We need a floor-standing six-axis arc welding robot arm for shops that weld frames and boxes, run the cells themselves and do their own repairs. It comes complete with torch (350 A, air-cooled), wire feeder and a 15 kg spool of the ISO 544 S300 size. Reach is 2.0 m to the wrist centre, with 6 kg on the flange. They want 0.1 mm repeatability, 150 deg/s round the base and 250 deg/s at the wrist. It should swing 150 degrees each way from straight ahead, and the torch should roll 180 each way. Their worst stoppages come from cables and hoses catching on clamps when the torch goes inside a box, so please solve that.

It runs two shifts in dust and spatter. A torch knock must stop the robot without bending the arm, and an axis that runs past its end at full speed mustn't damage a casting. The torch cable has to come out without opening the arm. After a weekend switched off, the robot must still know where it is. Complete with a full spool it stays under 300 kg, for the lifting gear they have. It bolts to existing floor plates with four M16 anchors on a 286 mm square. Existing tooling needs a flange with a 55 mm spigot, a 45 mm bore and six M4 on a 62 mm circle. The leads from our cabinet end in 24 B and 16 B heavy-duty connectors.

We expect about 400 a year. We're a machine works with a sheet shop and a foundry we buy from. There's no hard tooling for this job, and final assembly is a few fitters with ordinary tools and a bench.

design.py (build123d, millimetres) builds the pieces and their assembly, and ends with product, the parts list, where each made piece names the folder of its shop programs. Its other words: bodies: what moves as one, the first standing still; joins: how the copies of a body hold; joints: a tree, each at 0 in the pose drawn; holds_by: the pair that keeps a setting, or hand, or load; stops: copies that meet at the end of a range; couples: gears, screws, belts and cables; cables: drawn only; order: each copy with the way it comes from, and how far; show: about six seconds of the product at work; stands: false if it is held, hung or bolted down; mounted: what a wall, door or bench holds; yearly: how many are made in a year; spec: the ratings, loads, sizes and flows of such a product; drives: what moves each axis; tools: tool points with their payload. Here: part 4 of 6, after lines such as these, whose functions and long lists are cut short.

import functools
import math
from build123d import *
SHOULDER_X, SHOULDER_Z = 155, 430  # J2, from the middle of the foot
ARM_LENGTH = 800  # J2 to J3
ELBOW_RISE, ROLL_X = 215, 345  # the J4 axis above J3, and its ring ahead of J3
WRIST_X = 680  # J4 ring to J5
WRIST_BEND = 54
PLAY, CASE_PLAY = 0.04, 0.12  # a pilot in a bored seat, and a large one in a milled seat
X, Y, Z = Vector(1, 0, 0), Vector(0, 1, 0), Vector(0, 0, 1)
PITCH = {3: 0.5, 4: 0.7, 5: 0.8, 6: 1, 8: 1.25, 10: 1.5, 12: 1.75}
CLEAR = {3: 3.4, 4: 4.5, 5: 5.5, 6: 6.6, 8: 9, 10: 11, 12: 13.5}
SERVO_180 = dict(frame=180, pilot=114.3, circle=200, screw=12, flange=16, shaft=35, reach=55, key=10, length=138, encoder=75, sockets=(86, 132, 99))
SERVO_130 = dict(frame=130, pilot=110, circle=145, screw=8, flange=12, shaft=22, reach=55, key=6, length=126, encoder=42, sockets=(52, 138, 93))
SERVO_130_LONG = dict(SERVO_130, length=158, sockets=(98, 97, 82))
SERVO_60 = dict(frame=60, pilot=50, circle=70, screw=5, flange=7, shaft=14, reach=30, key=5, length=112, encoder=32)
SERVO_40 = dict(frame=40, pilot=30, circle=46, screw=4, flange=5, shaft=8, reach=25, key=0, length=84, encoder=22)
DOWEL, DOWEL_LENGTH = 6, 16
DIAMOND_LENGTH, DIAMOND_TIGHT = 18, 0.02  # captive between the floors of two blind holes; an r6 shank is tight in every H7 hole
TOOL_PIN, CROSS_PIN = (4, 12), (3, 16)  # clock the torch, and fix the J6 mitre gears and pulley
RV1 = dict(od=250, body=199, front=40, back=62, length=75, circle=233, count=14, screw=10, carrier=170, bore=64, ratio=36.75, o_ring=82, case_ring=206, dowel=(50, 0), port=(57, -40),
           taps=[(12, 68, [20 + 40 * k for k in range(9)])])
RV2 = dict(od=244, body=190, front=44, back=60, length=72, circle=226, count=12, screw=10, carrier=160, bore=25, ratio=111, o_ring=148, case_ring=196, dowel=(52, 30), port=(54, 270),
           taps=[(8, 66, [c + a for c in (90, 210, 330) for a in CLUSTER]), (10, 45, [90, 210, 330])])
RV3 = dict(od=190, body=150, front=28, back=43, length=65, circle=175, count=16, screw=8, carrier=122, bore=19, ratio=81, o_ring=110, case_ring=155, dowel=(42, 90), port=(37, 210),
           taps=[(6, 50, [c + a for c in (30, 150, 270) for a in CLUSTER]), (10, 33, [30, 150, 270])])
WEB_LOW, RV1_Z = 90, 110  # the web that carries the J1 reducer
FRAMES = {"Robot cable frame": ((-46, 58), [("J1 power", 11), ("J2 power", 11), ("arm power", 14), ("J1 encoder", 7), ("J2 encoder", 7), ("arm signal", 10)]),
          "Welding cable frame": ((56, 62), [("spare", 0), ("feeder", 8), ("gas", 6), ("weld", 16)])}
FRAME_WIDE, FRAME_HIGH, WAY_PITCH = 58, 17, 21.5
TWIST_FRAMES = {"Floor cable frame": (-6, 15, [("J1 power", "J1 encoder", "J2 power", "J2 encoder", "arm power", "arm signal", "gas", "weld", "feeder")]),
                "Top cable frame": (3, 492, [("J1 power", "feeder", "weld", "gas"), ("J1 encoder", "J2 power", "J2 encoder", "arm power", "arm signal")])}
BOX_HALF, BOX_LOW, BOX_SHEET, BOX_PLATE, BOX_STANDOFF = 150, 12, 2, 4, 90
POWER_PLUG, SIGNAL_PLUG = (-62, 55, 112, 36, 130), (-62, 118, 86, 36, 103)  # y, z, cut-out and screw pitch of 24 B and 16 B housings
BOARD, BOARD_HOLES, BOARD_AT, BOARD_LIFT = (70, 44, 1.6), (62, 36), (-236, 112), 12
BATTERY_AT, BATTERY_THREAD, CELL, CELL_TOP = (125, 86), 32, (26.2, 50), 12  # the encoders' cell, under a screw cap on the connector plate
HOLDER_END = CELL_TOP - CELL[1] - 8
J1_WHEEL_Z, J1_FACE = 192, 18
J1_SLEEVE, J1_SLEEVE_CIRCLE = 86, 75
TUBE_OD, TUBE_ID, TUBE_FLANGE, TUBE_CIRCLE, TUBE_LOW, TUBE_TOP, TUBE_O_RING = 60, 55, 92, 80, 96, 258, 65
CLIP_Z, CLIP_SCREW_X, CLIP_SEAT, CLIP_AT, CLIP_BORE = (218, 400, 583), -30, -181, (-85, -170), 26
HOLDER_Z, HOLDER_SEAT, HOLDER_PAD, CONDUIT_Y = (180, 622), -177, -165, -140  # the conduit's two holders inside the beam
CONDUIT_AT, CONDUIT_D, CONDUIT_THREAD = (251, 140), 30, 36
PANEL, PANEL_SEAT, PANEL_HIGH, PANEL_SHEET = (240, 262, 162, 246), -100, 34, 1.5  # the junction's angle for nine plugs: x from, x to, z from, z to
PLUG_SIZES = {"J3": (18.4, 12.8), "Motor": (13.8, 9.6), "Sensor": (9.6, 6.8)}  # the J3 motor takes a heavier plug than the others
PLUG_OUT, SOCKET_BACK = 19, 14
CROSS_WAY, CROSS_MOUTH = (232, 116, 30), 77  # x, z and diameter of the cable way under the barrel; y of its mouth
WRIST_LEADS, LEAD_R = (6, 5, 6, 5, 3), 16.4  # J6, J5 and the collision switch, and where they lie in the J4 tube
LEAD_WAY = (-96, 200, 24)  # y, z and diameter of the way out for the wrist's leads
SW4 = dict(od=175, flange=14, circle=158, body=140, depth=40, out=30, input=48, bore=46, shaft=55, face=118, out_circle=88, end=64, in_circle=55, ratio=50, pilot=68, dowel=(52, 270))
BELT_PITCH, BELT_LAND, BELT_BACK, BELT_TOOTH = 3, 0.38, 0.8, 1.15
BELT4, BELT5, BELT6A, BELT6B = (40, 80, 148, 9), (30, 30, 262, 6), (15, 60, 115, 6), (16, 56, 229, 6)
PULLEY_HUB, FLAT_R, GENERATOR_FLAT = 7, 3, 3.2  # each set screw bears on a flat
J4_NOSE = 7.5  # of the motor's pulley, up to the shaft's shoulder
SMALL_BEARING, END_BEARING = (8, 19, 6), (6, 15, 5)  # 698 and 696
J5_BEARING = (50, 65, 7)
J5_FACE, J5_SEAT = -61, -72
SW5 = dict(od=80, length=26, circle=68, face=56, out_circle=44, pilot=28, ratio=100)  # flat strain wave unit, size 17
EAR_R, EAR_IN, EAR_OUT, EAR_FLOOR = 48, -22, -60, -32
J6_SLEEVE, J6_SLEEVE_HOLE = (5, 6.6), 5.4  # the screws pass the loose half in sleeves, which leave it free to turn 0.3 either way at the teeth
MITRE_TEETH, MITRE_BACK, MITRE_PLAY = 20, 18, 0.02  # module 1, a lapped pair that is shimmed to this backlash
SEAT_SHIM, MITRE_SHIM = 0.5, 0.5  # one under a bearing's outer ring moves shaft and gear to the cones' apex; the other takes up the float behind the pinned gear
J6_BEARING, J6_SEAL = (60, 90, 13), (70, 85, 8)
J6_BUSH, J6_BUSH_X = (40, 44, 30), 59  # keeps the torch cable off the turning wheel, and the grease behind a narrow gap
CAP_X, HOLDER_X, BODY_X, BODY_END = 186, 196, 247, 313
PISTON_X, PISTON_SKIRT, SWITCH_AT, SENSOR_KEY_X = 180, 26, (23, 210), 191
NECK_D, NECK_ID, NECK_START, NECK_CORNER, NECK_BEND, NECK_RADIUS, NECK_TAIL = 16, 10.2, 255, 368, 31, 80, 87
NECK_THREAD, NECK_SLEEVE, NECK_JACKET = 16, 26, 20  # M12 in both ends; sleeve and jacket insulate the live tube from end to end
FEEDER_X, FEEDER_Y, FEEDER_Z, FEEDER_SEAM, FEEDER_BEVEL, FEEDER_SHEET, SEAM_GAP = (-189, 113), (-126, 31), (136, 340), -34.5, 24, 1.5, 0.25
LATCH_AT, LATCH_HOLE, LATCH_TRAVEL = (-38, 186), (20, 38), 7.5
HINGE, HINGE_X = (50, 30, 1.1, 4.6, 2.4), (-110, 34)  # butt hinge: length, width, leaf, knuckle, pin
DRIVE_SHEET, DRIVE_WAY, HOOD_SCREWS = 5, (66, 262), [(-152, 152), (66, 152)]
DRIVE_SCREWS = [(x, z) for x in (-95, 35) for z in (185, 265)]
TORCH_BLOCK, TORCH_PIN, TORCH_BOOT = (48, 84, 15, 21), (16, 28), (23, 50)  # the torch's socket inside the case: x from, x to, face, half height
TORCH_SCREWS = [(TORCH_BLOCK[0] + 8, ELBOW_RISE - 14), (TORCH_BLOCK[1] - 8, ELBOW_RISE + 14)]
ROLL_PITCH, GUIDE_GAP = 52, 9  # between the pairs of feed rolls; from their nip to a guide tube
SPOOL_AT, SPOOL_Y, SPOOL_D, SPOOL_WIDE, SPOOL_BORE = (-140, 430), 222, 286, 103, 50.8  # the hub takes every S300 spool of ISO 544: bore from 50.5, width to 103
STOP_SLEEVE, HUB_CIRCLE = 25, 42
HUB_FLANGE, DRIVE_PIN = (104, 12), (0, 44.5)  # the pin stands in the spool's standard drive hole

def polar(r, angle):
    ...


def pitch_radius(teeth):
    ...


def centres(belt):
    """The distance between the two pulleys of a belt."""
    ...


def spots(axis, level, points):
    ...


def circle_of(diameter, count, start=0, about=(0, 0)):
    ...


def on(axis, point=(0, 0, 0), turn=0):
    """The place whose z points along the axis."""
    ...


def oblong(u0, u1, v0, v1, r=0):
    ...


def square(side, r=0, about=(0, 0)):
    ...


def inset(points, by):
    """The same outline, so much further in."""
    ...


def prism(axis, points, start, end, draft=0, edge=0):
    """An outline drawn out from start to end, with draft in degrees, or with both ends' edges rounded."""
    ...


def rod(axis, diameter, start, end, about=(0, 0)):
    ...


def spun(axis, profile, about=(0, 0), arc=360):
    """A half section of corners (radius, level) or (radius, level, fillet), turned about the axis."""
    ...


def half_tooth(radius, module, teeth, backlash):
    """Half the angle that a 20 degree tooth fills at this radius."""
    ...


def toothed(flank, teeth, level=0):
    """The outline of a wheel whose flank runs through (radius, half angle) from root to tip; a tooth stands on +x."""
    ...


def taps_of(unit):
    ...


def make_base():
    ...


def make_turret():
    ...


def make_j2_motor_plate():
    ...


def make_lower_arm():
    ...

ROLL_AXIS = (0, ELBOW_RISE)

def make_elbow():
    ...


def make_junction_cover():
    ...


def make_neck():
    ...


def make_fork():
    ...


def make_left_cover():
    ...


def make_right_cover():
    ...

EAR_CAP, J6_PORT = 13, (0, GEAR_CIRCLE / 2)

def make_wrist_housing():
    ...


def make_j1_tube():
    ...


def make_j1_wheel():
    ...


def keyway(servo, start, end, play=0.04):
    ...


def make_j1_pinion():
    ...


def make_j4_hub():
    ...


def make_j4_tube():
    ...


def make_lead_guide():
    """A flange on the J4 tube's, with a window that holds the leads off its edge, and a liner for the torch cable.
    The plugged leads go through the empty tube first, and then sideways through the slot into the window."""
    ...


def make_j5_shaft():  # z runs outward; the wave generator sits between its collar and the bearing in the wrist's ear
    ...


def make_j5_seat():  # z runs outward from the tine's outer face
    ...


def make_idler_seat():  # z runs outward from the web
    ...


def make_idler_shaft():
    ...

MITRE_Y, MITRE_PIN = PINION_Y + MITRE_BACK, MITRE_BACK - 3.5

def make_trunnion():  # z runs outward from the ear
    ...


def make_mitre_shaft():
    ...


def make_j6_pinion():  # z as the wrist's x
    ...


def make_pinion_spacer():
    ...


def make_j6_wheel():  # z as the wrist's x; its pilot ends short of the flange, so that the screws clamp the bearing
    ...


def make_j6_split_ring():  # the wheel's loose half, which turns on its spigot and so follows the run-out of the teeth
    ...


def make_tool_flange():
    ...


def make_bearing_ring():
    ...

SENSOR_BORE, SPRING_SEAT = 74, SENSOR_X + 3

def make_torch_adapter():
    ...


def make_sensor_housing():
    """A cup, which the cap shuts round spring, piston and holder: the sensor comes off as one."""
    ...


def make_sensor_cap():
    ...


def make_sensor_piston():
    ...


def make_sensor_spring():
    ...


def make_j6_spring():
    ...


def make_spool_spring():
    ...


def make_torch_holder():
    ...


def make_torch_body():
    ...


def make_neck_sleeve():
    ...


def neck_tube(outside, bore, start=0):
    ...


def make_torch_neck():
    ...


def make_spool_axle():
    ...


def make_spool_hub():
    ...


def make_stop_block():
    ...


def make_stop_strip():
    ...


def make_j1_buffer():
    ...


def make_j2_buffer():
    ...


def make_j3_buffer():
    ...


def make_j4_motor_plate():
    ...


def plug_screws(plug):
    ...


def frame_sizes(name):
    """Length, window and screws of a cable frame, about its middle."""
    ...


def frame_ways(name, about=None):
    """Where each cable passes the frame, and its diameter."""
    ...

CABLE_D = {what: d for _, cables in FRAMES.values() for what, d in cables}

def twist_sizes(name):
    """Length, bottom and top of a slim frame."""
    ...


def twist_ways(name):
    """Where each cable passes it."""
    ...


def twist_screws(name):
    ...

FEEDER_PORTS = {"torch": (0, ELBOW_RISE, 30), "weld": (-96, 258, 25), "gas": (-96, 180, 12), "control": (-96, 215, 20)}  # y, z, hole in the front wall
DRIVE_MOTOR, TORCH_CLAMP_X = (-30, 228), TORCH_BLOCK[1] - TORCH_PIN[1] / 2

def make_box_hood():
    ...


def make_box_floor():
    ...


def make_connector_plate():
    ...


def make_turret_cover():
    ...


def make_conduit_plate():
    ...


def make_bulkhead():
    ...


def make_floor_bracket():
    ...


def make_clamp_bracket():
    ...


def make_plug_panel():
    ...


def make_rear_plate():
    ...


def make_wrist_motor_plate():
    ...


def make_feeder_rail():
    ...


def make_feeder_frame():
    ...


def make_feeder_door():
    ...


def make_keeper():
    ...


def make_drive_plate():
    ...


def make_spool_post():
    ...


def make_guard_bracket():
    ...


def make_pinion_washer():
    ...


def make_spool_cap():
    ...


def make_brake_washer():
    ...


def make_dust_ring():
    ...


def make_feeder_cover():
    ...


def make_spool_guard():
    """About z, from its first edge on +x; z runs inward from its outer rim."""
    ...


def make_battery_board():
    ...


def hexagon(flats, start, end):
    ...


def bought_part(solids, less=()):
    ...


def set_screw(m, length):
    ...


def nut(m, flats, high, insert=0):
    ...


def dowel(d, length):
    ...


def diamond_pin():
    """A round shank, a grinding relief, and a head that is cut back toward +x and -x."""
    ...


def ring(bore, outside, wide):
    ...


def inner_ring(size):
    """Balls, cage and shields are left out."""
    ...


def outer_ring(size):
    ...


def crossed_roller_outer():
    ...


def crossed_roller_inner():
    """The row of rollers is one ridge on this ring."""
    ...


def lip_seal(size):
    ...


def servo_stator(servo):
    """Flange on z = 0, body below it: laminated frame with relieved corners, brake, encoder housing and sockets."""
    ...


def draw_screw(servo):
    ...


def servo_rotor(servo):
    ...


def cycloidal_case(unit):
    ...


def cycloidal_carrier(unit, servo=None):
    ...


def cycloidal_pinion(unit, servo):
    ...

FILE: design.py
SLEEVE_END = RV1_Z - J1_WHEEL_Z - 3


def centre_gear():
    return bought_part([spun(Z, oblong(RV1["bore"] / 2, J1_SLEEVE / 2, SLEEVE_END, -42)), spun(Z, oblong(RV1["bore"] / 2, J1_SLEEVE / 2 + 4, -42, -28.1))], [rod(Z, 5, SLEEVE_END - 1, SLEEVE_END + 11, p) for p in circle_of(J1_SLEEVE_CIRCLE, 6)])


def hollow_unit_housing():
    body, hole, od = SW4["body"] / 2, SW4["shaft"] / 2 + 0.05, SW4["od"] / 2
    section = [(hole, -SW4["depth"]), (body - 1, -SW4["depth"]), (body, 1 - SW4["depth"]), (body, 0), (od, 0), (od, SW4["flange"]), (body, SW4["flange"]), (body, SW4["out"] - 1),
               (SW4["face"] / 2 + 0.05, SW4["out"] - 1), (SW4["face"] / 2 + 0.05, 2), (hole, 2)]
    return bought_part([spun(Z, section)], [Compound([rod(Z, CLEAR[6], -1, 15, p) for p in circle_of(SW4["circle"], 12)])])


def hollow_unit_output():
    holes = [rod(Z, 6, SW4["out"] - 10, 40, p) for p in circle_of(SW4["out_circle"], 12)] + [rod(Z, DOWEL + PLAY, SW4["out"] - 10, 40, polar(SW4["dowel"][0], SW4["dowel"][1] - 15))]
    return bought_part([spun(Z, oblong(SW4["shaft"] / 2 + 0.45, SW4["face"] / 2, 2.1, SW4["out"]))], [Compound(holes), rod(Z, SW4["pilot"], SW4["out"] - 4, 40)])


def hollow_unit_input():
    r, end, low = SW4["shaft"] / 2, SW4["end"] / 2, -SW4["input"]
    section = [(SW4["bore"] / 2, low), (end, low), (end, -SW4["depth"] - 0.2), (r, -SW4["depth"] - 0.2), (r, SW4["out"] + 1), (SW4["bore"] / 2, SW4["out"] + 1)]
    return bought_part([spun(Z, section)], [rod(Z, 4, low - 1, low + 6.5, p) for p in circle_of(SW4["in_circle"], 6)])


SW5_BACK = J5_FACE - EAR_FLOOR


def flat_unit_housing():
    r, face = SW5["od"] / 2, SW5["face"] / 2 + 0.05
    section = [(8, SW5_BACK), (r - 0.5, SW5_BACK), (r, SW5_BACK + 0.5), (r, -3), (face, -3), (face, -14.1), (13.55, -14.1), (13.55, SW5_BACK + 1.9), (8, SW5_BACK + 1.9)]
    return bought_part([spun(Z, section)], [Compound([rod(Z, 3, SW5_BACK - 1, SW5_BACK + 8, p) for p in circle_of(SW5["circle"], 12, 15)])])


def flat_unit_output():
    return bought_part([spun(Z, oblong((SW5["pilot"] + PLAY) / 2, SW5["face"] / 2, -14, 0))], [Compound([rod(Z, 4, -8, 1, p) for p in circle_of(SW5["out_circle"], 8, 22.5)])])


def flat_unit_generator():
    bore = rod(Z, 8.02, SW5_BACK + 2, 0) - prism(Z, oblong(GENERATOR_FLAT + 0.02, 9, -9, 9), SW5_BACK, -6.1)
    return bought_part([rod(Z, 27, SW5_BACK + 2, -5), rod(Z, 8.8, SW5_BACK, SW5_BACK + 2)], [bore, rod(Z, END_BEARING[0] + 0.1, SW5_BACK - 1, SW5_BACK + 3)])


def pulley(teeth, wide, bore, hub=16, flanged=True, pinned=False, servo=None, screws=()):
    """Hub on z = 0, then the teeth; a set screw's thread or a pin's hole along x, or a keyway and a nose, or a pilot rim and holes for screws."""
    r, face, step = pitch_radius(teeth) - BELT_LAND, wide + 2, 2 * math.pi / teeth
    rim = [polar(radius, math.degrees(k * step + along / r)) for k in range(teeth) for radius, along in ((r, -1), (r - 1.28, -0.6), (r - 1.28, 0.6), (r, 1))]
    top = PULLEY_HUB + face + 2
    solids = [rod(Z, hub, 0.5, PULLEY_HUB), prism(Z, rim, PULLEY_HUB, top)] + [rod(Z, 2 * r + 4, z, z + 1) for z in (PULLEY_HUB, top - 1) if flanged]
    if servo:
        return bought_part([*solids, rod(Z, hub - 4, -J4_NOSE, 1)], [rod(Z, bore + 0.02, -9, top + 1), keyway(servo, -9, top + 1)])
    if screws:
        return bought_part([*solids, rod(Z, hub, -3, 1)], [rod(Z, bore + 0.02, -1, top + 1), rod(Z, SW4["end"] + 0.02, -4, 0), *(rod(Z, CLEAR[4], -1, top + 1, p) for p in screws)])
    fixing = rod(X, CROSS_PIN[0], -hub, hub, (0, PULLEY_HUB / 2)) if pinned else rod(X, 4, 0, hub, (0, PULLEY_HUB / 2))
    return bought_part([*solids, rod(Z, bore + 3, 0, 1)], [rod(Z, bore + 0.02, -1, top + 1), fixing])


def belt(size):
    """The large pulley at the origin, the small one on +x; the teeth in mesh are left out."""
    r1, r2, c = pitch_radius(size[1]), pitch_radius(size[0]), centres(size)
    a = math.asin((r1 - r2) / c)
    normal, along = Vector(math.sin(a), math.cos(a)), Vector(math.cos(a), -math.sin(a))

    def side(by, teeth):
        start, run = normal * (r1 + by), c * math.cos(a)
        cogs = [start + along * (s + ds) - normal * deep for s in range(12, int(run) - 10, BELT_PITCH) for ds, deep in ((-1, 0), (-0.5, BELT_TOOTH), (0.5, BELT_TOOTH), (1, 0))] if teeth else []
        upper = [start, *cogs, start + along * run]
        lower = [Vector(p.X, -p.Y) for p in upper[::-1]]
        lines = lambda points: [Edge.make_line(p, q) for p, q in zip(points, points[1:])]
        return Wire([*lines(upper), Edge.make_three_point_arc(upper[-1], (c + r2 + by, 0), lower[0]), *lines(lower), Edge.make_three_point_arc(lower[-1], (-r1 - by, 0), upper[0])])

    return bought_part([Solid.extrude(Face(side(BELT_BACK, False), [side(-BELT_LAND, True)]).moved(Pos(0, 0, -size[3] / 2)), Z * size[3])])


def mitre_gear():
    """The pitch cone's apex at the origin, the hub's back one shim short of z = MITRE_BACK."""
    pitch, virtual = MITRE_TEETH / 2, MITRE_TEETH * math.sqrt(2)
    cone = lambda up: math.pi / 4 + math.atan(up / (pitch * math.sqrt(2)))
    flank = lambda z: [(z * math.tan(cone(up)), half_tooth(virtual / 2 + up, 1, virtual, MITRE_PLAY / 2) * math.sqrt(2)) for up in (-1.25, -0.7, -0.2, 0.4, 1.05)]
    teeth = Solid.make_loft([toothed(flank(z), MITRE_TEETH, z) for z in (6, 12)], ruled=True)
    body = spun(Z, [(0, 8.2), (6.2, 8.2), (7.6, 6.8), (pitch + 0.7, pitch - 0.7), (pitch - 1.5, pitch + 1.5), (0, pitch + 1.5)])
    return bought_part([teeth & body, rod(Z, 16, pitch + 1, MITRE_BACK - MITRE_SHIM)], [rod(Z, 8.02, 0, 20), rod(X, CROSS_PIN[0], -9, 9, (0, MITRE_PIN))])

def fitting(d, outside, high, bore, shank=12):
    """A gland, socket or coupling: hexagon and body above z = 0, threaded shank below; its insert or contacts are one bore."""
    return bought_part([rod(Z, d, -shank, 0), hexagon(d + 5, 0, 5), spun(Z, [(0, 5), (outside / 2, 5), (outside / 2, high, 2), (0, high)])], [rod(Z, bore, -shank - 1, high + 1)])


def panel_nut(d):
    return bought_part([hexagon(d + 5, 0, 4)], [rod(Z, d, -1, 5)])


def panel_plug(plug):
    """Bulkhead housing with its pin insert; the locking studs stand on its long sides."""
    long, wide = plug[2:4]
    pins = [rod(Z, 2.5, 5, 20, (x * 6.7, y * 7)) for x in range(-int(long / 19), int(long / 19) + 1) for y in (-1, 1)]
    shell = bought_part([prism(Z, oblong(-long / 2 - 14, long / 2 + 14, -wide / 2 - 4, wide / 2 + 4, 3), 0, 4), prism(Z, oblong(1 - long / 2, long / 2 - 1, 1 - wide / 2, wide / 2 - 1, 3), -14, 27),
                         *(rod(Y, 5, -wide / 2 - 4, wide / 2 + 4, (x * long / 4, 16)) for x in (-1, 1))],
                        [prism(Z, oblong(4 - long / 2, long / 2 - 4, 4 - wide / 2, wide / 2 - 4, 2), 8, 30), *(rod(Z, CLEAR[4], -1, 5, p) for p in plug_screws((0, 0, *plug[2:])))])
    return bought_part([shell, Compound(pins)])


def standoff(length):
    return bought_part([hexagon(8, 0, length), rod(Z, 5, -8, 0)], [rod(Z, 5, length - 12, length + 1)])


def board_standoff():
    return bought_part([hexagon(5.5, 0, BOARD_LIFT)], [rod(Z, 3, -1, BOARD_LIFT + 1)])


def ring_terminal():
    return bought_part([rod(Z, 12, 0, 1), prism(Z, oblong(0, 18, -2.5, 2.5), 0, 1), rod(X, 5.4, 10, 20, (0, 2.8))], [rod(Z, 6.4, -1, 2)])


def battery_holder():
    """Its spring and contact strips are part of the body."""
    r, bore, low = BATTERY_THREAD / 2, CELL[0] / 2 + 0.2, CELL_TOP - CELL[1]
    return bought_part([spun(Z, [(0, HOLDER_END), (r - 1, HOLDER_END), (r - 1, -12), (r, -12), (r, 0), (r + 4, 0), (r + 4, 3), (r, 3), (r, CELL_TOP), (bore, CELL_TOP), (bore, low - 5), (5, low - 5), (3, low), (0, low)])])


def battery_cap():
    r = BATTERY_THREAD / 2
    return bought_part([spun(Z, [(0, CELL_TOP), (r, CELL_TOP), (r, 4), (r + 3, 4), (r + 3, CELL_TOP + 4, 1.5), (0, CELL_TOP + 4)])], [prism(Z, oblong(-10, 10, -1.2, 1.2), CELL_TOP + 2, CELL_TOP + 5)])


def cell():
    r, length = CELL[0] / 2, CELL[1]
    return bought_part([spun(Z, [(0, 0), (r, 0, 0.8), (r, length - 1.5, 0.8), (3, length - 1.5), (3, length), (0, length)])])


def cable_frame(name):
    """Its two halves, their screws and the rubber inserts that they squeeze onto the cables are one body."""
    long, _, screws = frame_sizes(name)
    ways = [rod(Z, d - 0.4, -1, FRAME_HIGH + 1, (u, v)) for u, v, d in frame_ways(name, (0, 0)).values()]
    return bought_part([prism(Z, oblong(-long / 2, long / 2, -FRAME_WIDE / 2, FRAME_WIDE / 2, 4), 0, FRAME_HIGH)], [*ways, *(rod(Z, CLEAR[5], -1, FRAME_HIGH + 1, p) for p in screws)])


def twist_frame(name):
    """Its bars, their screws and the rubber inserts are one body."""
    middle, (long, low, high) = TWIST_FRAMES[name][0], twist_sizes(name)
    ways = [rod(Z, CABLE_D[what] - 0.4, -1, FRAME_HIGH + 1, p) for what, p in twist_ways(name).items()]
    return bought_part([prism(Z, oblong(middle - long / 2, middle + long / 2, low, high, 3), 0, FRAME_HIGH)], [*ways, *(rod(Z, CLEAR[5], -1, FRAME_HIGH + 1, p) for p in twist_screws(name))])


def feeder_foot():
    return bought_part([spun(Z, [(2, 0), (12, 0), (9.5, 26, 1.5), (0, 26), (0, 10), (2, 10)])])


def cable_clip():
    (x, y), r = (CLIP_AT[0] - CLIP_SCREW_X, CLIP_AT[1] - CLIP_SEAT), CLIP_BORE / 2
    return bought_part([prism(Z, oblong(x, 6, -1.5, 0), -6, 6), rod(Z, CLIP_BORE + 3, -6, 6, (x, y))], [rod(Z, 2 * r, -7, 7, (x, y)), rod(Y, CLEAR[5], -3, 3)])


def grommet(hole, bore, wall):
    r = hole / 2
    return bought_part([spun(Z, [(bore / 2, 2), (r + 2, 2, 1), (r + 2, 0), (r, 0), (r, -wall), (r + 0.7, -wall), (r - 0.6, -wall - 2.5), (bore / 2, -wall - 2.5)])])


def lead_bush():
    r = CROSS_WAY[2] / 2 + 2
    return bought_part([spun(Z, [(12.5, 2), (24, 2, 1), (24, 0), (r + 0.3, 0), (r + 0.3, -7), (r - 0.5, -8), (12.5, -8)])])


def lead_place(k):
    return polar(LEAD_WAY[2] / 2 - 5, 72 * k)


def lead_seal():
    return bought_part([rod(Z, LEAD_WAY[2] + 1.2, 0, 12)], [Compound([rod(Z, d, -1, 13, lead_place(k)) for k, d in enumerate(WRIST_LEADS)])])


def edge_bush():
    r, bore = TUBE_ID / 2 + 0.03, TUBE_ID / 2 - 1.3
    return bought_part([spun(Z, [(bore, -10), (r, -10), (r, 0), (r + 3.5, 0), (r + 3.5, 4, 1), (bore, 4, 3.5)])])


def conduit_holder():
    """Its ring about z, its foot toward -y."""
    foot = HOLDER_PAD - CONDUIT_Y
    return bought_part([rod(Z, CONDUIT_D + 6, -8, 8), prism(Z, oblong(-8, 8, foot, 0), -8, 8)], [rod(Z, CONDUIT_D, -9, 9), rod(Y, 6, foot - 1, foot + 9.5)])


def lead_socket(size):
    """The panel lies under z = 0, between the collar and two sprung ears; the contacts aren't drawn."""
    w, h = size[0] / 2, size[1] / 2
    ears = [prism(Y, [(side * x, z) for x, z in ((w - 0.5, 0), (w + 0.6, 0), (w, 4), (w - 0.5, 4))], -2, 2) for side in (-1, 1)]
    nub = prism(X, [(h - 0.5, 5), (h + 0.6, 5), (h, 8), (h - 0.5, 8)], -1.5, 1.5)
    return bought_part([prism(Z, oblong(-w, w, -h, h, 0.5), -SOCKET_BACK, 9), prism(Z, oblong(-w - 1.5, w + 1.5, -h, h, 0.5), -PANEL_SHEET - 1.5, -PANEL_SHEET), *ears, nub],
                       [prism(Z, inset(plug_nose(size), -0.05), -1, 10)])


def plug_nose(size):
    """One corner is cut off, as a key."""
    w, h = size[0] / 2 - 1, size[1] / 2 - 1
    return [(-w, -h), (w - 1.5, -h), (w, 1.5 - h), (w, h), (-w, h)]


def lead_plug(size):
    w, h = size[0] / 2, size[1] / 2
    latch = [(h - 1, 13), (h + 0.9, 13), (h + 0.9, PLUG_OUT - 1), (h + 1.8, PLUG_OUT - 1), (h + 1.8, 2.5), (h + 0.9, 2.5), (h + 0.1, 4), (h + 0.1, 5), (h + 0.9, 5), (h + 0.9, 11.5), (h - 1, 11.5)]
    return bought_part([prism(Z, plug_nose(size), 0, 9), prism(Z, oblong(-w, w, -h, h, 0.5), 9, PLUG_OUT), prism(X, latch, -1.5, 1.5)])


def torch_socket():
    """In the elbow's frame; a brass clamp in an insulating block."""
    x0, x1, face, half = TORCH_BLOCK
    holes = [rod(X, TORCH_PIN[0] + 0.05, x1 - TORCH_PIN[1], x1 + 1, ROLL_AXIS), rod(X, 5, x0 - 1, x1, ROLL_AXIS), rod(Y, 6, 0, face + 1, (TORCH_CLAMP_X, ELBOW_RISE))]
    return bought_part([prism(Y, oblong(x0, x1, ELBOW_RISE - half, ELBOW_RISE + half, 3), FEEDER_SEAM, face)], holes + [rod(Y, CLEAR[5], FEEDER_SEAM - 1, face + 1, p) for p in TORCH_SCREWS])


def torch_plug():
    """As slim as the cable's other end, so that it draws out through forearm and wrist."""
    (pin, long), (boot, length) = TORCH_PIN, TORCH_BOOT
    return bought_part([spun(Z, [(2, -long), (pin / 2 - 1, -long), (pin / 2, 1 - long), (pin / 2, 0), (boot / 2, 0), (boot / 2, length, 0.5), (2, length)])])


def wire_funnel():
    return bought_part([spun(Z, [(6, 0), (20, 0), (20, 14, 2), (9, 14, 2), (3, 9), (3, 8.5), (6, 8.5)])])


def sealing_cap(d):
    return bought_part([spun(Z, [(0, 0), (d / 2, 0), (d / 2, 4), (d / 2 - 1.5, 4), (d / 2 - 1.5, 1.2), (0, 1.2)])])


def crash_switch():
    return bought_part([rod(Z, 5, -10, 0), rod(Z, 8, 0, PISTON_X - SPRING_SEAT - 9), rod(Z, 3, 0, PISTON_X - SPRING_SEAT)])


def cable_end():
    """Crimped on the torch cable, in a rubber boot; current goes through its thread, gas and liner through its bore."""
    return bought_part([rod(Z, 12, 0, 13), hexagon(17, -7, 0), rod(Z, 23, BODY_X - 25 - NECK_START, -7)], [rod(Z, 7, -40, 14)])


def diffuser():
    section = [(2.5, -13), (5, -13), (6, -12), (6, 0), (8, 0), (8, 26), (7, 26), (7, 61), (6, 62), (3, 62), (3, 53), (2.5, 53)]
    return bought_part([spun(Z, section)], [rod(X, 2, -8, 8, (0, 46)), rod(Y, 2, -8, 8, (0, 46)), *(prism(Z, oblong(7 * x, 12 * x, -8, 8), 13, 24) for x in (-1, 1))])


def nozzle_insulator():
    return bought_part([spun(Z, [(7, 26), (8.1, 26), (8.1, 0), (10.5, 0), (10.5, 28), (9, 28), (9, 42), (8.9, 42), (8.9, 64), (8, 64), (8, 40), (7, 40)])])


def nozzle():
    return bought_part([spun(Z, [(9, 28), (10.5, 28), (10.5, 102.4), (9.9, 103), (8, 103), (8, 93), (9, 87)])])


def contact_tip():
    return bought_part([spun(Z, [(0.65, -7), (3, -7), (3, 0), (4, 0), (4, 28), (2.2, 40), (0.65, 40)])])


def wire_drive():
    """Drive plate with four rolls, a guide between the pairs, two pressure arms and their knobs; the gear motor lies behind. Drawn in the elbow's frame, from the wire's line."""
    seat, motor = FEEDER_SEAM, (DRIVE_MOTOR[0], DRIVE_MOTOR[1] - ELBOW_RISE)
    rolls = [(DRIVE_MOTOR[0] + x, z) for x in (-ROLL_PITCH / 2, ROLL_PITCH / 2) for z in (-15.7, 15.7)]
    guide = [DRIVE_MOTOR[0] + side * (ROLL_PITCH / 2 - GUIDE_GAP) for side in (-1, 1)]
    return bought_part([prism(Y, oblong(-105, 45, -38, 62, 6), seat, seat + 20), rod(Y, 62, seat - 84, seat, motor), *(rod(Y, 30, seat, 7, p) for p in rolls),
                        *(prism(Y, oblong(x - 22, x + 22, 33, 42, 2), seat, 7) for x, _ in rolls[::2]), *(rod(Z, 14, 40, 76, (x, -2)) for x, _ in rolls[::2]),
                        rod(X, 5, *guide), prism(Y, square(10, 1, (DRIVE_MOTOR[0], 0)), seat, 5)],
                       [rod(X, 2, *guide), *(rod(Y, CLEAR[5], seat - 1, seat + 21, (x, z - ELBOW_RISE)) for x, z in DRIVE_SCREWS)])


def gas_valve():
    return bought_part([rod(Z, 12, -14, 0), prism(Z, square(26, 2), 0, 34), rod(X, 24, -13, 13, (0, 46)), rod(Z, 10, 30, 46)], [rod(Z, 6, -15, 30)])


def hinge_leaf(side):
    """Open flat on z = 0, its pin along x; the leaf on -y holds the pin."""
    long, wide, t, knuckle, pin = HINGE
    axis, pitch = (0, knuckle / 2), long / 5
    rolls = [(k * pitch - long / 2 + 0.08 * (k > 0), (k + 1) * pitch - long / 2 - 0.08 * (k < 4)) for k in range(side > 0, 5, 2)]
    solids = [prism(Z, oblong(-long / 2, long / 2, side * (knuckle / 2 + 0.2), side * wide / 2), 0, t)]
    solids += [part for a, b in rolls for part in (prism(Z, oblong(a, b, 0, side * knuckle), 0, t), rod(X, knuckle, a, b, axis))]
    holes = [rod(Z, 3.3, -1, 2, (x, side * 8.8)) for x in (-17, 17)]
    return bought_part(solids, holes + [rod(X, pin + 0.06, -long, long, axis)]) if side > 0 else bought_part(solids + [rod(X, pin, -long / 2, long / 2, axis)], holes)


SLIDER = (7.5, -7, 8)  # half its width, and its ends; y points down, z out of the door


def latch_frame():
    (w, h), (half, top, end) = (v / 2 for v in LATCH_HOLE), SLIDER
    barb = [(-w + 0.1, 0), (-w + 0.1, -FEEDER_SHEET), (-w - 0.5, -FEEDER_SHEET), (-w + 1, -7), (-w + 1, -14)]
    collar = prism(Z, oblong(0.1 - w, w - 0.1, 0.1 - h, h - 0.1, 1), -3, 0)
    return bought_part([prism(Z, oblong(-w - 2, w + 2, -h - 3, h + 3, 2), 0, 2), collar, prism(Y, barb + [(-x, z) for x, z in barb[::-1]], 1.2 - h, end + 2)],
                       [prism(Z, oblong(-half - 0.1, half + 0.1, top - LATCH_TRAVEL, end), -12.1, 3), prism(Z, oblong(-half - 0.1, half + 0.1, 0, h), -12.1, -7.7)])


def latch_slider():
    """A finger cup, and a bolt whose ramp lets the door slam."""
    (half, top, end), tip = SLIDER, LATCH_HOLE[1] / 2 - 1.5
    side = [(top, 2), (end, 2), (end, -7.8), (tip, -7.8), (tip, -8.4), (tip - 6, -12), (top, -12)]
    return bought_part([prism(X, side, -half, half)], [prism(Z, oblong(1.5 - half, half - 1.5, top + 2, end - 1.5, 2), -7, 3)])


def wire_spool():
    """Plastic spool of the 300 class: ribbed cheeks, six spokes."""
    r, w, bore = SPOOL_D / 2, SPOOL_WIDE, SPOOL_BORE / 2
    section = [(84, 0), (r, 0), (r, 5), (88, 5), (88, w - 5), (r, w - 5), (r, w), (84, w)]
    spoke = prism(Z, oblong(bore + 1, 86, -1.5, 1.5), 0, w)
    field = lambda z0, z1: [spun(Z, oblong(91, r - 3, z0, z1), arc=13.6).rotate(Axis.Z, 15 * k + 0.7) for k in range(24)]
    return bought_part([spun(Z, section), spun(Z, oblong(bore, bore + 4, 0, w)), Compound([spoke.rotate(Axis.Z, 30 + 60 * k) for k in range(6)]), rod(Z, 16, 0, 14, DRIVE_PIN)],
                       [Compound(field(-1, 2.5) + field(w - 2.5, w + 1)), rod(Z, 10, -1, 12, DRIVE_PIN)])


def wire_coil():
    return bought_part([spun(Z, oblong(88, 126, 5, SPOOL_WIDE - 5))])


# ======== Bill of materials ========
WHITE, BLACK = "#e9e9ec paint", "#151517 paint"
IRON, CAST_AL, AL, STEEL, GEAR_STEEL, SHEET, PLATE = "ductile iron", "aluminium A356", "aluminium 6061-T6", "steel C45", "alloy steel 42CrMo4", "steel DC01", "mild steel S235"
SHAPES, PIECES = {}, {}


def made(name, shape, material, finish, **more):
    SHAPES[name] = shape
    PIECES[name] = {"folder": name.lower().replace(" ", "_"), "material": material, "finish": finish, **more}


def bought(name, shape, what, finish=None, material=None, grams=None, threads=(), **more):
    SHAPES[name] = shape
    PIECES[name] = {"bought": what, **{k: v for k, v in dict(finish=finish, material=material, grams=grams, threads=list(threads)).items() if v}, **more}


def thread(m, start, end, male=False, pitch=None):
    return {"male": male, "d": m, "pitch": pitch or PITCH[m], "from": list(start), "to": list(end)}


def threads(m, points, start, end):
    return [thread(m, (*p, start), (*p, end)) for p in points]


made("Base", make_base, IRON, BLACK)
made("Turret", make_turret, IRON, WHITE)
made("J2 motor plate", make_j2_motor_plate, CAST_AL, WHITE)
made("Lower arm", make_lower_arm, CAST_AL, WHITE)
made("Elbow", make_elbow, CAST_AL, WHITE)
made("Junction cover", make_junction_cover, CAST_AL, WHITE)
made("Neck", make_neck, CAST_AL, WHITE)
made("Fork", make_fork, CAST_AL, WHITE)
made("Left cover", make_left_cover, CAST_AL, WHITE)
made("Right cover", make_right_cover, CAST_AL, WHITE)
made("Wrist housing", make_wrist_housing, CAST_AL, WHITE)
made("J1 tube", make_j1_tube, STEEL, "blackened steel")
made("J1 wheel", make_j1_wheel, GEAR_STEEL, "steel")
made("J1 pinion", make_j1_pinion, GEAR_STEEL, "steel")
made("J4 hub", make_j4_hub, AL, "aluminium")
made("J4 tube", make_j4_tube, AL, "aluminium")
made("Lead guide", make_lead_guide, "PA12", "black plastic")
made("J5 shaft", make_j5_shaft, STEEL, "steel")
made("J5 seat", make_j5_seat, STEEL, "blackened steel")
made("Idler seat", make_idler_seat, STEEL, "blackened steel")
made("Idler shaft", make_idler_shaft, STEEL, "steel")
made("Trunnion", make_trunnion, STEEL, "blackened steel")
made("Mitre shaft", make_mitre_shaft, STEEL, "steel")
made("J6 pinion", make_j6_pinion, GEAR_STEEL, "steel")
made("Pinion spacer", make_pinion_spacer, STEEL, "steel")
made("J6 wheel", make_j6_wheel, GEAR_STEEL, "steel")
made("J6 split ring", make_j6_split_ring, GEAR_STEEL, "steel")
made("Tool flange", make_tool_flange, GEAR_STEEL, "blackened steel")
made("Bearing ring", make_bearing_ring, AL, WHITE)
made("Torch adapter", make_torch_adapter, "phenolic laminate", "black plastic")
made("Sensor housing", make_sensor_housing, AL, "aluminium")
made("Sensor cap", make_sensor_cap, AL, "aluminium")
made("Sensor piston", make_sensor_piston, "acetal (POM)", "white plastic")
made("Sensor spring", make_sensor_spring, "spring steel", "steel")
made("Torch holder", make_torch_holder, AL, "aluminium")
made("Torch body", make_torch_body, AL, "aluminium")
TAIL = lambda back: Vector(NECK_CORNER - NECK_START, 0, 0) + spots(Y, 0, [polar(NECK_TAIL - back, -NECK_BEND)])[0]
made("Torch neck", make_torch_neck, "copper", "copper", threads=[thread(12, (0, 0, 0), (NECK_THREAD, 0, 0)), thread(12, TAIL(0), TAIL(NECK_THREAD))])
made("Neck sleeve", make_neck_sleeve, "phenolic laminate", "black plastic")
made("Spool axle", make_spool_axle, STEEL, "blackened steel")
made("Spool hub", make_spool_hub, "acetal (POM)", "black plastic")
made("Spool spring", make_spool_spring, "spring steel", "steel")
made("J6 spring", make_j6_spring, "spring steel", "steel")
made("Stop block", make_stop_block, GEAR_STEEL, "blackened steel")
made("Stop strip", make_stop_strip, STEEL, "blackened steel")
made("J1 buffer", make_j1_buffer, PLATE, "blackened steel")
made("J2 buffer", make_j2_buffer, PLATE, WHITE)
made("J3 buffer", make_j3_buffer, PLATE, WHITE)
made("J4 motor plate", make_j4_motor_plate, AL, "aluminium")
made("Box hood", make_box_hood, SHEET, BLACK)
made("Box floor", make_box_floor, SHEET, BLACK)
made("Connector plate", make_connector_plate, PLATE, BLACK)
made("Turret cover", make_turret_cover, SHEET, WHITE)
made("Conduit plate", make_conduit_plate, SHEET, WHITE)
made("Bulkhead", make_bulkhead, PLATE, BLACK)
made("Floor bracket", make_floor_bracket, PLATE, BLACK)
made("Clamp bracket", make_clamp_bracket, PLATE, BLACK)
made("Plug panel", make_plug_panel, SHEET, "zinc steel")
made("Rear plate", make_rear_plate, "aluminium 5052-H32", WHITE)
made("Wrist motor plate", make_wrist_motor_plate, PLATE, "zinc steel")
made("Feeder rail", make_feeder_rail, SHEET, "grey paint")
made("Feeder frame", make_feeder_frame, SHEET, WHITE)
made("Feeder cover", make_feeder_cover, SHEET, WHITE)
made("Feeder door", make_feeder_door, SHEET, WHITE)
made("Keeper", make_keeper, SHEET, WHITE)
made("Drive plate", make_drive_plate, PLATE, WHITE)
made("Spool post", make_spool_post, PLATE, BLACK)
made("Guard bracket", make_guard_bracket, PLATE, BLACK)
made("Pinion washer", make_pinion_washer, PLATE, "zinc steel")
made("Spool cap", make_spool_cap, SHEET, BLACK)
made("Brake washer", make_brake_washer, "cork", "cork")
made("Dust ring", make_dust_ring, "rubber NBR", "black rubber")
made("Spool guard", make_spool_guard, "PC", "clear")
made("Battery board", make_battery_board, "FR4", "green")

for name, servo, watts, grams in (("J1 motor", SERVO_130_LONG, 2000, 10500), ("J2 motor", SERVO_180, 3000, 21000), ("J3 motor", SERVO_130, 1500, 8500), ("J4 motor", SERVO_60, 400, 1800), ("Wrist motor", SERVO_40, 100, 700)):
    what = f"AC servo motor, {servo['frame']} frame, 220 V {watts} W, with 24 V spring brake, 23-bit absolute encoder, shaft seal and keyed plugs{', 14 x 12 at most, on flying leads' * (servo is SERVO_40)}"
    bought(f"{name} stator", functools.partial(servo_stator, servo), what, "#1b1b1d paint", "aluminium", round(0.78 * grams))
    bought(f"{name} rotor", functools.partial(servo_rotor, servo), what, "steel", "steel", round(0.22 * grams), threads(draw_screw(servo), [(0, 0)], servo["reach"], servo["reach"] - 19) if servo["key"] else ())
for name, unit, servo, kind, grams in (("J1", RV1, None, "hollow 100C, 980 N m", 19500), ("J2", RV2, SERVO_180, "110E, 1078 N m", 17400), ("J3", RV3, SERVO_130, "40E, 412 N m", 9300)):
    what = f"two-stage cycloidal reducer, {kind}, {unit['ratio']} to 1, with its angular contact bearings and output seal"
    bought(f"{name} reducer case", functools.partial(cycloidal_case, unit), what, WHITE, "steel", round(0.42 * grams))
    bought(f"{name} reducer carrier", functools.partial(cycloidal_carrier, unit, servo), what, "steel", "steel", round(0.53 * grams), [t for m, points in taps_of(unit) for t in threads(m, points, 0, -2 * m - 3)])
    bought(f"{name} reducer input", functools.partial(cycloidal_pinion, unit, servo) if servo else centre_gear, what, "steel", "steel", None,
           () if servo else threads(5, circle_of(J1_SLEEVE_CIRCLE, 6), SLEEVE_END, SLEEVE_END + 11))
what = "strain wave reducer, hollow unit 40, 50 to 1, 137 N m, bore 46"
bought("J4 reducer housing", hollow_unit_housing, what, "grey steel", "alloy steel", 5236)
bought("J4 reducer output", hollow_unit_output, what, "bright steel", "bearing steel", 1540, threads(6, circle_of(SW4["out_circle"], 12), SW4["out"], SW4["out"] - 10))
bought("J4 reducer input", hollow_unit_input, what, "bright steel", "alloy steel", 660, threads(4, circle_of(SW4["in_circle"], 6), -SW4["input"], 6.5 - SW4["input"]))
what = "strain wave reducer, flat unit 17 with crossed roller bearing, 100 to 1, 16 N m, 37 peak"
bought("J5 reducer housing", flat_unit_housing, what, "grey steel", "alloy steel", 420, threads(3, circle_of(SW5["circle"], 12, 15), SW5_BACK, SW5_BACK + 8))
bought("J5 reducer output", flat_unit_output, what, "bright steel", "bearing steel", 170, threads(4, circle_of(SW5["out_circle"], 8, 22.5), 0, -8))
bought("J5 reducer input", flat_unit_generator, what, "bright steel", "alloy steel", 70)
for name, size, kind, grams in (("Small bearing", SMALL_BEARING, "deep groove ball bearing 698", 7), ("End bearing", END_BEARING, "deep groove ball bearing 696", 4), ("J5 bearing", J5_BEARING, "thin section ball bearing 6810", 52)):
    what = "{}-2RS, sealed, C4 clearance, {} x {} x {}".format(kind, *size)
    bought(f"{name} inner", functools.partial(inner_ring, size), what, "steel", "bearing steel", round(0.35 * grams))
    bought(f"{name} outer", functools.partial(outer_ring, size), what, "steel", "bearing steel", round(0.65 * grams))
what = "crossed roller bearing 60 x 90 x 13, split outer ring, 24.3 kN"
bought("J6 bearing inner", crossed_roller_inner, what, "ground steel", "bearing steel", 127)
bought("J6 bearing outer", crossed_roller_outer, what, "ground steel", "bearing steel", 173)
bought("Nut M6", lambda: nut(6, 10, 5.2), "ISO4032 M6")
bought("Lock nut M5", lambda: nut(5, 8, 4.7, 6.2), "ISO7040 M5")
for name, size in (("Dowel", (DOWEL, DOWEL_LENGTH)), ("Tool pin", TOOL_PIN), ("Cross pin", CROSS_PIN)):
    bought(name, functools.partial(dowel, *size), "ISO2338 {}x{}".format(*size))
bought("Diamond pin", diamond_pin, f"diamond locating pin {DOWEL} x {DIAMOND_LENGTH}, hardened and ground, round press-in shank r6, head with two lands", "steel", "steel")
SET_SCREW = [thread(4, (8, 0, PULLEY_HUB / 2), (4, 0, PULLEY_HUB / 2))]
for name, teeth, flanged in (("Pulley 15T", 15, True), ("Pulley 16T", 16, True), ("Pulley 30T", 30, True), ("Plain pulley 30T", 30, False), ("Pulley 60T", 60, False)):
    bought(name, functools.partial(pulley, teeth, 6, 8, flanged=flanged), f"timing pulley HTD 3M, {teeth} teeth, 6 mm belt, bore 8, {'two' if flanged else 'no'} flanges", "aluminium", "aluminium", threads=SET_SCREW)
bought("Pulley 56T", lambda: pulley(BELT6B[1], 6, 8, flanged=False, pinned=True), "timing pulley HTD 3M, 56 teeth, 6 mm belt, bore 8, no flanges, reamed for a cross pin", "aluminium", "aluminium")
bought("J4 small pulley", lambda: pulley(BELT4[0], BELT4[3], SERVO_60["shaft"], 26, servo=SERVO_60), "timing pulley HTD 3M, 40 teeth, 9 mm belt, bore 14, two flanges, long hub, keyway", "aluminium", "aluminium")
bought("J4 large pulley", lambda: pulley(BELT4[1], BELT4[3], SW4["bore"], SW4["end"] + 6, flanged=False, screws=circle_of(SW4["in_circle"], 6)),
       "timing pulley HTD 3M, 80 teeth, 9 mm belt, bore 46, no flanges, pilot 64 H7, six holes", "aluminium", "aluminium")

for name, size in (("J4 belt", BELT4), ("J5 belt", BELT5), ("J6 first belt", BELT6A), ("J6 second belt", BELT6B)):
    bought(name, functools.partial(belt, size), f"timing belt round-tooth 3 mm, {size[3]} wide, endless, {size[2] * BELT_PITCH} long, {size[2]} teeth", "black rubber", "rubber", flexible=True)
bought("Mitre gear", mitre_gear, "hardened and ground mitre gear, module 1, 20 teeth, bore 8, lapped as a pair, reamed for a cross pin", "steel", "steel")
bought("Mitre shim", lambda: ring(8.1, 11, MITRE_SHIM), "shim ring 8 x 11, chosen in steps of 0.01 about 0.5", "steel", "steel")
bought("Seat shim", lambda: ring(16, SMALL_BEARING[1] - 0.1, SEAT_SHIM), "shim ring 16 x 19, chosen in steps of 0.01 from 0.3 to 0.7", "steel", "steel")
bought("Gear sleeve", lambda: ring(3.2, *J6_SLEEVE), "hardened spacer sleeve 3.2 x {} x {}".format(*J6_SLEEVE), "steel", "steel")
bought("Washer M3", lambda: ring(3.2, 7, 0.5), "ISO7089 M3")
bought("J1 seal", lambda: lip_seal((TUBE_OD, 75, 8)), "shaft seal 60 x 75 x 8, NBR", "black rubber", "rubber NBR")
bought("J6 seal", lambda: lip_seal(J6_SEAL), "shaft seal 70 x 85 x 8, NBR", "black rubber", "rubber NBR")
bought("Sealing cap", lambda: sealing_cap(23.6), "bore sealing cap 23 x 4, NBR on steel", "black rubber", "rubber NBR")
bought("Ear cap", lambda: sealing_cap(EAR_CAP + 0.5), "bore sealing cap 13 x 4, NBR on steel", "black rubber", "rubber NBR")
bought("Grease plug", lambda: set_screw(10, 10), "screw plug M10 with hexagon socket, sealed", "zinc steel", "steel", threads=[thread(10, (0, 0, 0), (0, 0, -10), male=True)])
bought("Wrist bush", lambda: ring(J6_BUSH[0], J6_BUSH[1] + 0.06, J6_BUSH[2]), "wrapped bush 40 x 44 x 30, steel with a PTFE lining", "tin", "steel")
bought("Power plug", lambda: panel_plug(POWER_PLUG), "heavy-duty bulkhead connector, size 24 B, keyed, 500 V 40 A motor and brake contacts", "grey paint", "aluminium", 310)
bought("Signal plug", lambda: panel_plug(SIGNAL_PLUG), "heavy-duty bulkhead connector, size 16 B, keyed, 40 signal contacts", "grey paint", "aluminium", 240)
for name, length in (("Box standoff", BOX_STANDOFF), ("Feeder standoff", round(FEEDER_SEAM - DRIVE_SHEET - FEEDER_Y[0] - FEEDER_SHEET))):
    bought(name, functools.partial(standoff, length), f"hexagon standoff M5, male and female, {length} long", "zinc steel", "steel",
           threads=[thread(5, (0, 0, 0), (0, 0, -8), male=True), thread(5, (0, 0, length), (0, 0, length - 12))])
bought("Board standoff", board_standoff, "hexagon standoff M3 x 12, tapped through", "brass", "brass", threads=[thread(3, (0, 0, 0), (0, 0, BOARD_LIFT))])
bought("Earth terminal", ring_terminal, "serrated ring terminal M6 for 6 mm2, on a seat left bare", "tin", "copper")
bought("Battery holder", battery_holder, "sealed panel holder M32 for one C cell, with spring contact, two leads and keyed plug", "black plastic", "PA6", 32,
       [thread(BATTERY_THREAD, (0, 0, start), (0, 0, end), True, 1.5) for start, end in ((0, -12), (3, CELL_TOP))])
bought("Battery cap", battery_cap, "screw cap M32 of the cell holder, with its contact and seal", "black plastic", "PA6", 8, [thread(BATTERY_THREAD, (0, 0, 4), (0, 0, CELL_TOP), pitch=1.5)])
bought("Cell", cell, "primary cell ER26500, 3.6 V 8.5 Ah", "blue plastic", "steel", 53)
for name, (_, cables) in FRAMES.items():
    sizes = ", ".join(str(d) for _, d in cables if d)
    bought(name, functools.partial(cable_frame, name), f"split cable entry frame with strain relief, IP54, slit rubber inserts for {sizes}", "black plastic", "PA6")
for name in TWIST_FRAMES:
    sizes = ", ".join(str(CABLE_D[what]) for what in twist_ways(name))
    bought(name, functools.partial(twist_frame, name), f"slim split strain relief frame, slit rubber inserts for {sizes}", "black plastic", "PA6")
for name, d, outside, high, bore, what, finish in (("Welding socket", 30, 34, 22, 16, "welding panel socket 50-70, insulated, 400 A", "black plastic"), ("Feeder socket", 20, 22, 18, 15, "circular panel socket M20, keyed", "nickel"),
                                                   ("Gas coupling", 12, 15, 26, 7, "bulkhead quick coupling M12 for gas", "nickel"), ("Wire coupling", 12, 15, 26, 7, "insulated bulkhead coupling M12 for a wire conduit", "black plastic"),
                                                   ("Gland", 32, 34, 18, 26, "cable gland M32, three-hole insert", "white plastic"),
                                                   ("Welding gland", 25, 27, 16, 16, "cable gland M25", "black plastic"), ("Control gland", 20, 22, 16, 8, "cable gland M20", "black plastic"),
                                                   ("Conduit gland", CONDUIT_THREAD, 38, 10, CONDUIT_D, "sealed locking gland M36 for corrugated conduit 30, with a strain relief insert for two cables", "black plastic")):
    bought(name, functools.partial(fitting, d, outside, high, bore), what, finish, "PA6" if "plastic" in finish else "brass", threads=[thread(d, (0, 0, 0), (0, 0, -12), True, 1.5)])
for d in (12, 20, 25, 30, 32, CONDUIT_THREAD):
    bought(f"Panel nut M{d}", functools.partial(panel_nut, d), f"panel nut M{d} x 1.5", "nickel", "brass", threads=[thread(d, (0, 0, 0), (0, 0, 4), pitch=1.5)])
bought("Conduit holder", conduit_holder, "locking holder for corrugated conduit 30, with M6 insert", "black plastic", "PA6", threads=[thread(6, (0, HOLDER_PAD - CONDUIT_Y, 0), (0, HOLDER_PAD - CONDUIT_Y + 9.5, 0))])
bought("Edge bush", edge_bush, "push-in cable bush with a rounded lip, 52 in 55", "black plastic", "PA6")
bought("Lead seal", lead_seal, "slit rubber sealing insert 24, for five cables", "black rubber", "rubber NBR")
for kind, what in (("J3", "pitch 5.7, 600 V 23 A"), ("Motor", "pitch 4.2, 600 V 13 A"), ("Sensor", "pitch 3, 250 V 5 A, gilt")):
    bought(f"{kind} lead socket", functools.partial(lead_socket, PLUG_SIZES[kind]), f"snap-in panel socket, 2 x 3 crimp contacts, {what}, keyed", "black plastic", "PA6 V0")
    bought(f"{kind} lead plug", functools.partial(lead_plug, PLUG_SIZES[kind]), f"latching cable plug, 2 x 3 crimp contacts, {what}, keyed", "white plastic", "PA6 V0")
bought("Torch socket", torch_socket, "clamp connector for a torch's power pin 16, in an insulating block, 350 A, with gas and liner ways", "black plastic", "PA6-GF30", 220,
       [thread(6, (TORCH_CLAMP_X, TORCH_BLOCK[2], ELBOW_RISE), (TORCH_CLAMP_X, TORCH_PIN[0] / 2, ELBOW_RISE))])
bought("Torch plug", torch_plug, "power pin 16 of the torch cable, 350 A, in an insulating boot", "brass", "brass", 110)
INLET_GUIDE = (FEEDER_X[0] - 10, DRIVE_MOTOR[0] - ROLL_PITCH / 2 - GUIDE_GAP - 1)
OUTLET_GUIDE = (DRIVE_MOTOR[0] + ROLL_PITCH / 2 + GUIDE_GAP, TORCH_BLOCK[1] - TORCH_PIN[1])
for name, d, (start, end) in (("Inlet guide", 7, INLET_GUIDE), ("Outlet guide", 5, OUTLET_GUIDE)):
    bought(name, functools.partial(ring, 2, d + 0.02, end - start), f"wire guide tube {d} x 2 bore, {end - start:.0f} long", "brass", "brass")
bought("Wire funnel", wire_funnel, "wire inlet funnel 40, M12 x 1.5", "white plastic", "PA6", threads=[thread(12, (0, 0, 0), (0, 0, 8.5), pitch=1.5)])
bought("Torch grommet", lambda: grommet(FEEDER_PORTS["torch"][2] + 0.4, TORCH_BOOT[0] + 0.5, FEEDER_SHEET), "rubber grommet 23 in 30", "black rubber", "rubber")
bought("Neck jacket", lambda: neck_tube(NECK_JACKET, NECK_D + 0.1, BODY_END + 2 - NECK_START), "silicone-coated glass braid sleeving 16 x 2 wall, 260 C, spatter-proof", "black rubber", "silicone")
bought("Feeder grommet", lambda: grommet(30, 25, DRIVE_SHEET), "rubber grommet 25 in 30", "black rubber", "rubber")
bought("Lead bush", lead_bush, "push-in rubber cable bush 25 in 34", "#dededf plastic", "rubber")
bought("Cable clip", cable_clip, "P-clip 26, 12 wide", "zinc steel", "steel")
bought("Crash switch", crash_switch, "plunger switch M5, normally closed, opens after 1 of its 9 mm, 24 V 0.1 A, two leads", "nickel", "brass", 9, [thread(5, (0, 0, 0), (0, 0, -10), male=True)])
bought("Cable end", cable_end, "end fitting M12 of the torch cable, 350 A, in an insulating boot", "brass", "brass", 60, [thread(12, (0, 0, 0), (0, 0, 13), male=True)])
bought("Diffuser", diffuser, "MIG tip holder and gas diffuser M12 to M6, with M14 x 1 for the nozzle", "brass", "brass",
       threads=[thread(12, (0, 0, 0), (0, 0, -13), male=True), thread(14, (0, 0, 26), (0, 0, 40), True, 1), thread(6, (0, 0, 62), (0, 0, 53))])
bought("Nozzle insulator", nozzle_insulator, "MIG nozzle insulator M14 x 1 to M18 x 1, heat-proof laminate with a skirt over the tip holder, in a dead brass shell", "brass", "phenolic laminate",
       threads=[thread(14, (0, 0, 26), (0, 0, 40), pitch=1), thread(18, (0, 0, 28), (0, 0, 42), True, 1)])
bought("Nozzle", nozzle, "MIG gas nozzle 16, M18 x 1, nickel-plated", "nickel", "copper", threads=[thread(18, (0, 0, 28), (0, 0, 42), pitch=1)])
bought("Contact tip", contact_tip, "MIG contact tip M6 for 1.2 wire", "copper", "copper", threads=[thread(6, (0, 0, 0), (0, 0, -7), male=True)])
bought("Wire drive", wire_drive, "four-roll wire drive on an insulating plate, with 24 V 80 W gear motor and encoder, 1.4 to 24 m/min", "dark grey paint", "aluminium", 2300)
bought("Gas valve", gas_valve, "solenoid valve 24 V 5 W for shielding gas, bulkhead M12", "brass", "brass", 140, [thread(12, (0, 0, 0), (0, 0, -14), True, 1.5)])
for name, side in (("Hinge fixed leaf", -1), ("Hinge moving leaf", 1)):
    bought(name, functools.partial(hinge_leaf, side), "butt hinge 50 x 30 x 1.1, bare steel for plug welding, 6 kg a pair", WHITE, "steel")
for name, shape in (("Door latch frame", latch_frame), ("Door latch slider", latch_slider)):
    bought(name, shape, "snap-in slide latch with its own return spring, for a 20 x 38 cut-out", "white plastic", "PA6")
bought("Feeder foot", feeder_foot, "insulating foot 24 x 26 with M4 insert", "white plastic", "PA6", threads=[thread(4, (0, 0, 0), (0, 0, 10))])
what = "15 kg of 1.2 mm copper-coated welding wire on a plastic spool, ISO 544 S300"
bought("Spool", wire_spool, what, "#2a2a2c plastic", "PS", 750)
bought("Wire", wire_coil, what, "#5a4030 paint", "steel", 15000)
bought("Washer 5", lambda: ring(5.3, 20, 1.5), "large washer 5.3 x 20 x 1.5", "zinc steel", "steel")
bought("Washer 10", lambda: ring(10.5, 30, 2.5), "large washer 10.5 x 30 x 2.5", "zinc steel", "steel")
bought("Stop sleeve", lambda: ring(20.2, 22.2, STOP_SLEEVE), f"spacer sleeve 20 x 22 x {STOP_SLEEVE}", "steel", "steel")  # limits the hub's lift against its spring
bought("Thrust washer", lambda: ring(20.2, 30, 2), "shim ring 20 x 30 x 2", "steel", "steel")

# ======== Assembly, in order ========
# Screws of the drives and stops are class 12.9; steel threads take locker, plugs sealant, and covers liquid gasket; these and the grease aren't drawn
# Belts are endless: each is looped round its flanged pulley, slid sideways onto the plain one, and then tensioned
BASE = Rot(0, 0, 180)
ARM = BASE * Pos(SHOULDER_X, 0, SHOULDER_Z)
ELBOW = ARM * Pos(0, 0, ARM_LENGTH)
FORE = ELBOW * Pos(ROLL_X, 0, ELBOW_RISE)
WRIST = FORE * Pos(WRIST_X, 0, 0) * Rot(0, WRIST_BEND, 0)
TIP = WRIST * Pos(NECK_CORNER, 0, 0) * Rot(0, NECK_BEND, 0) * Pos(NECK_TAIL, 0, 0)
PLACES, BODIES, JOINS, BENCHES = {}, {"base": []}, [], [[]]


def point(frame, p):
    return [round(v, 3) for v in (frame * Pos(Vector(p))).position]


def way(frame, v):
    return [round(c, 5) for c in (frame * Pos(v)).position - frame.position]


def at(axis, level, about=(0, 0), turn=0):
    return on(axis, spots(axis, level, [about])[0], turn)
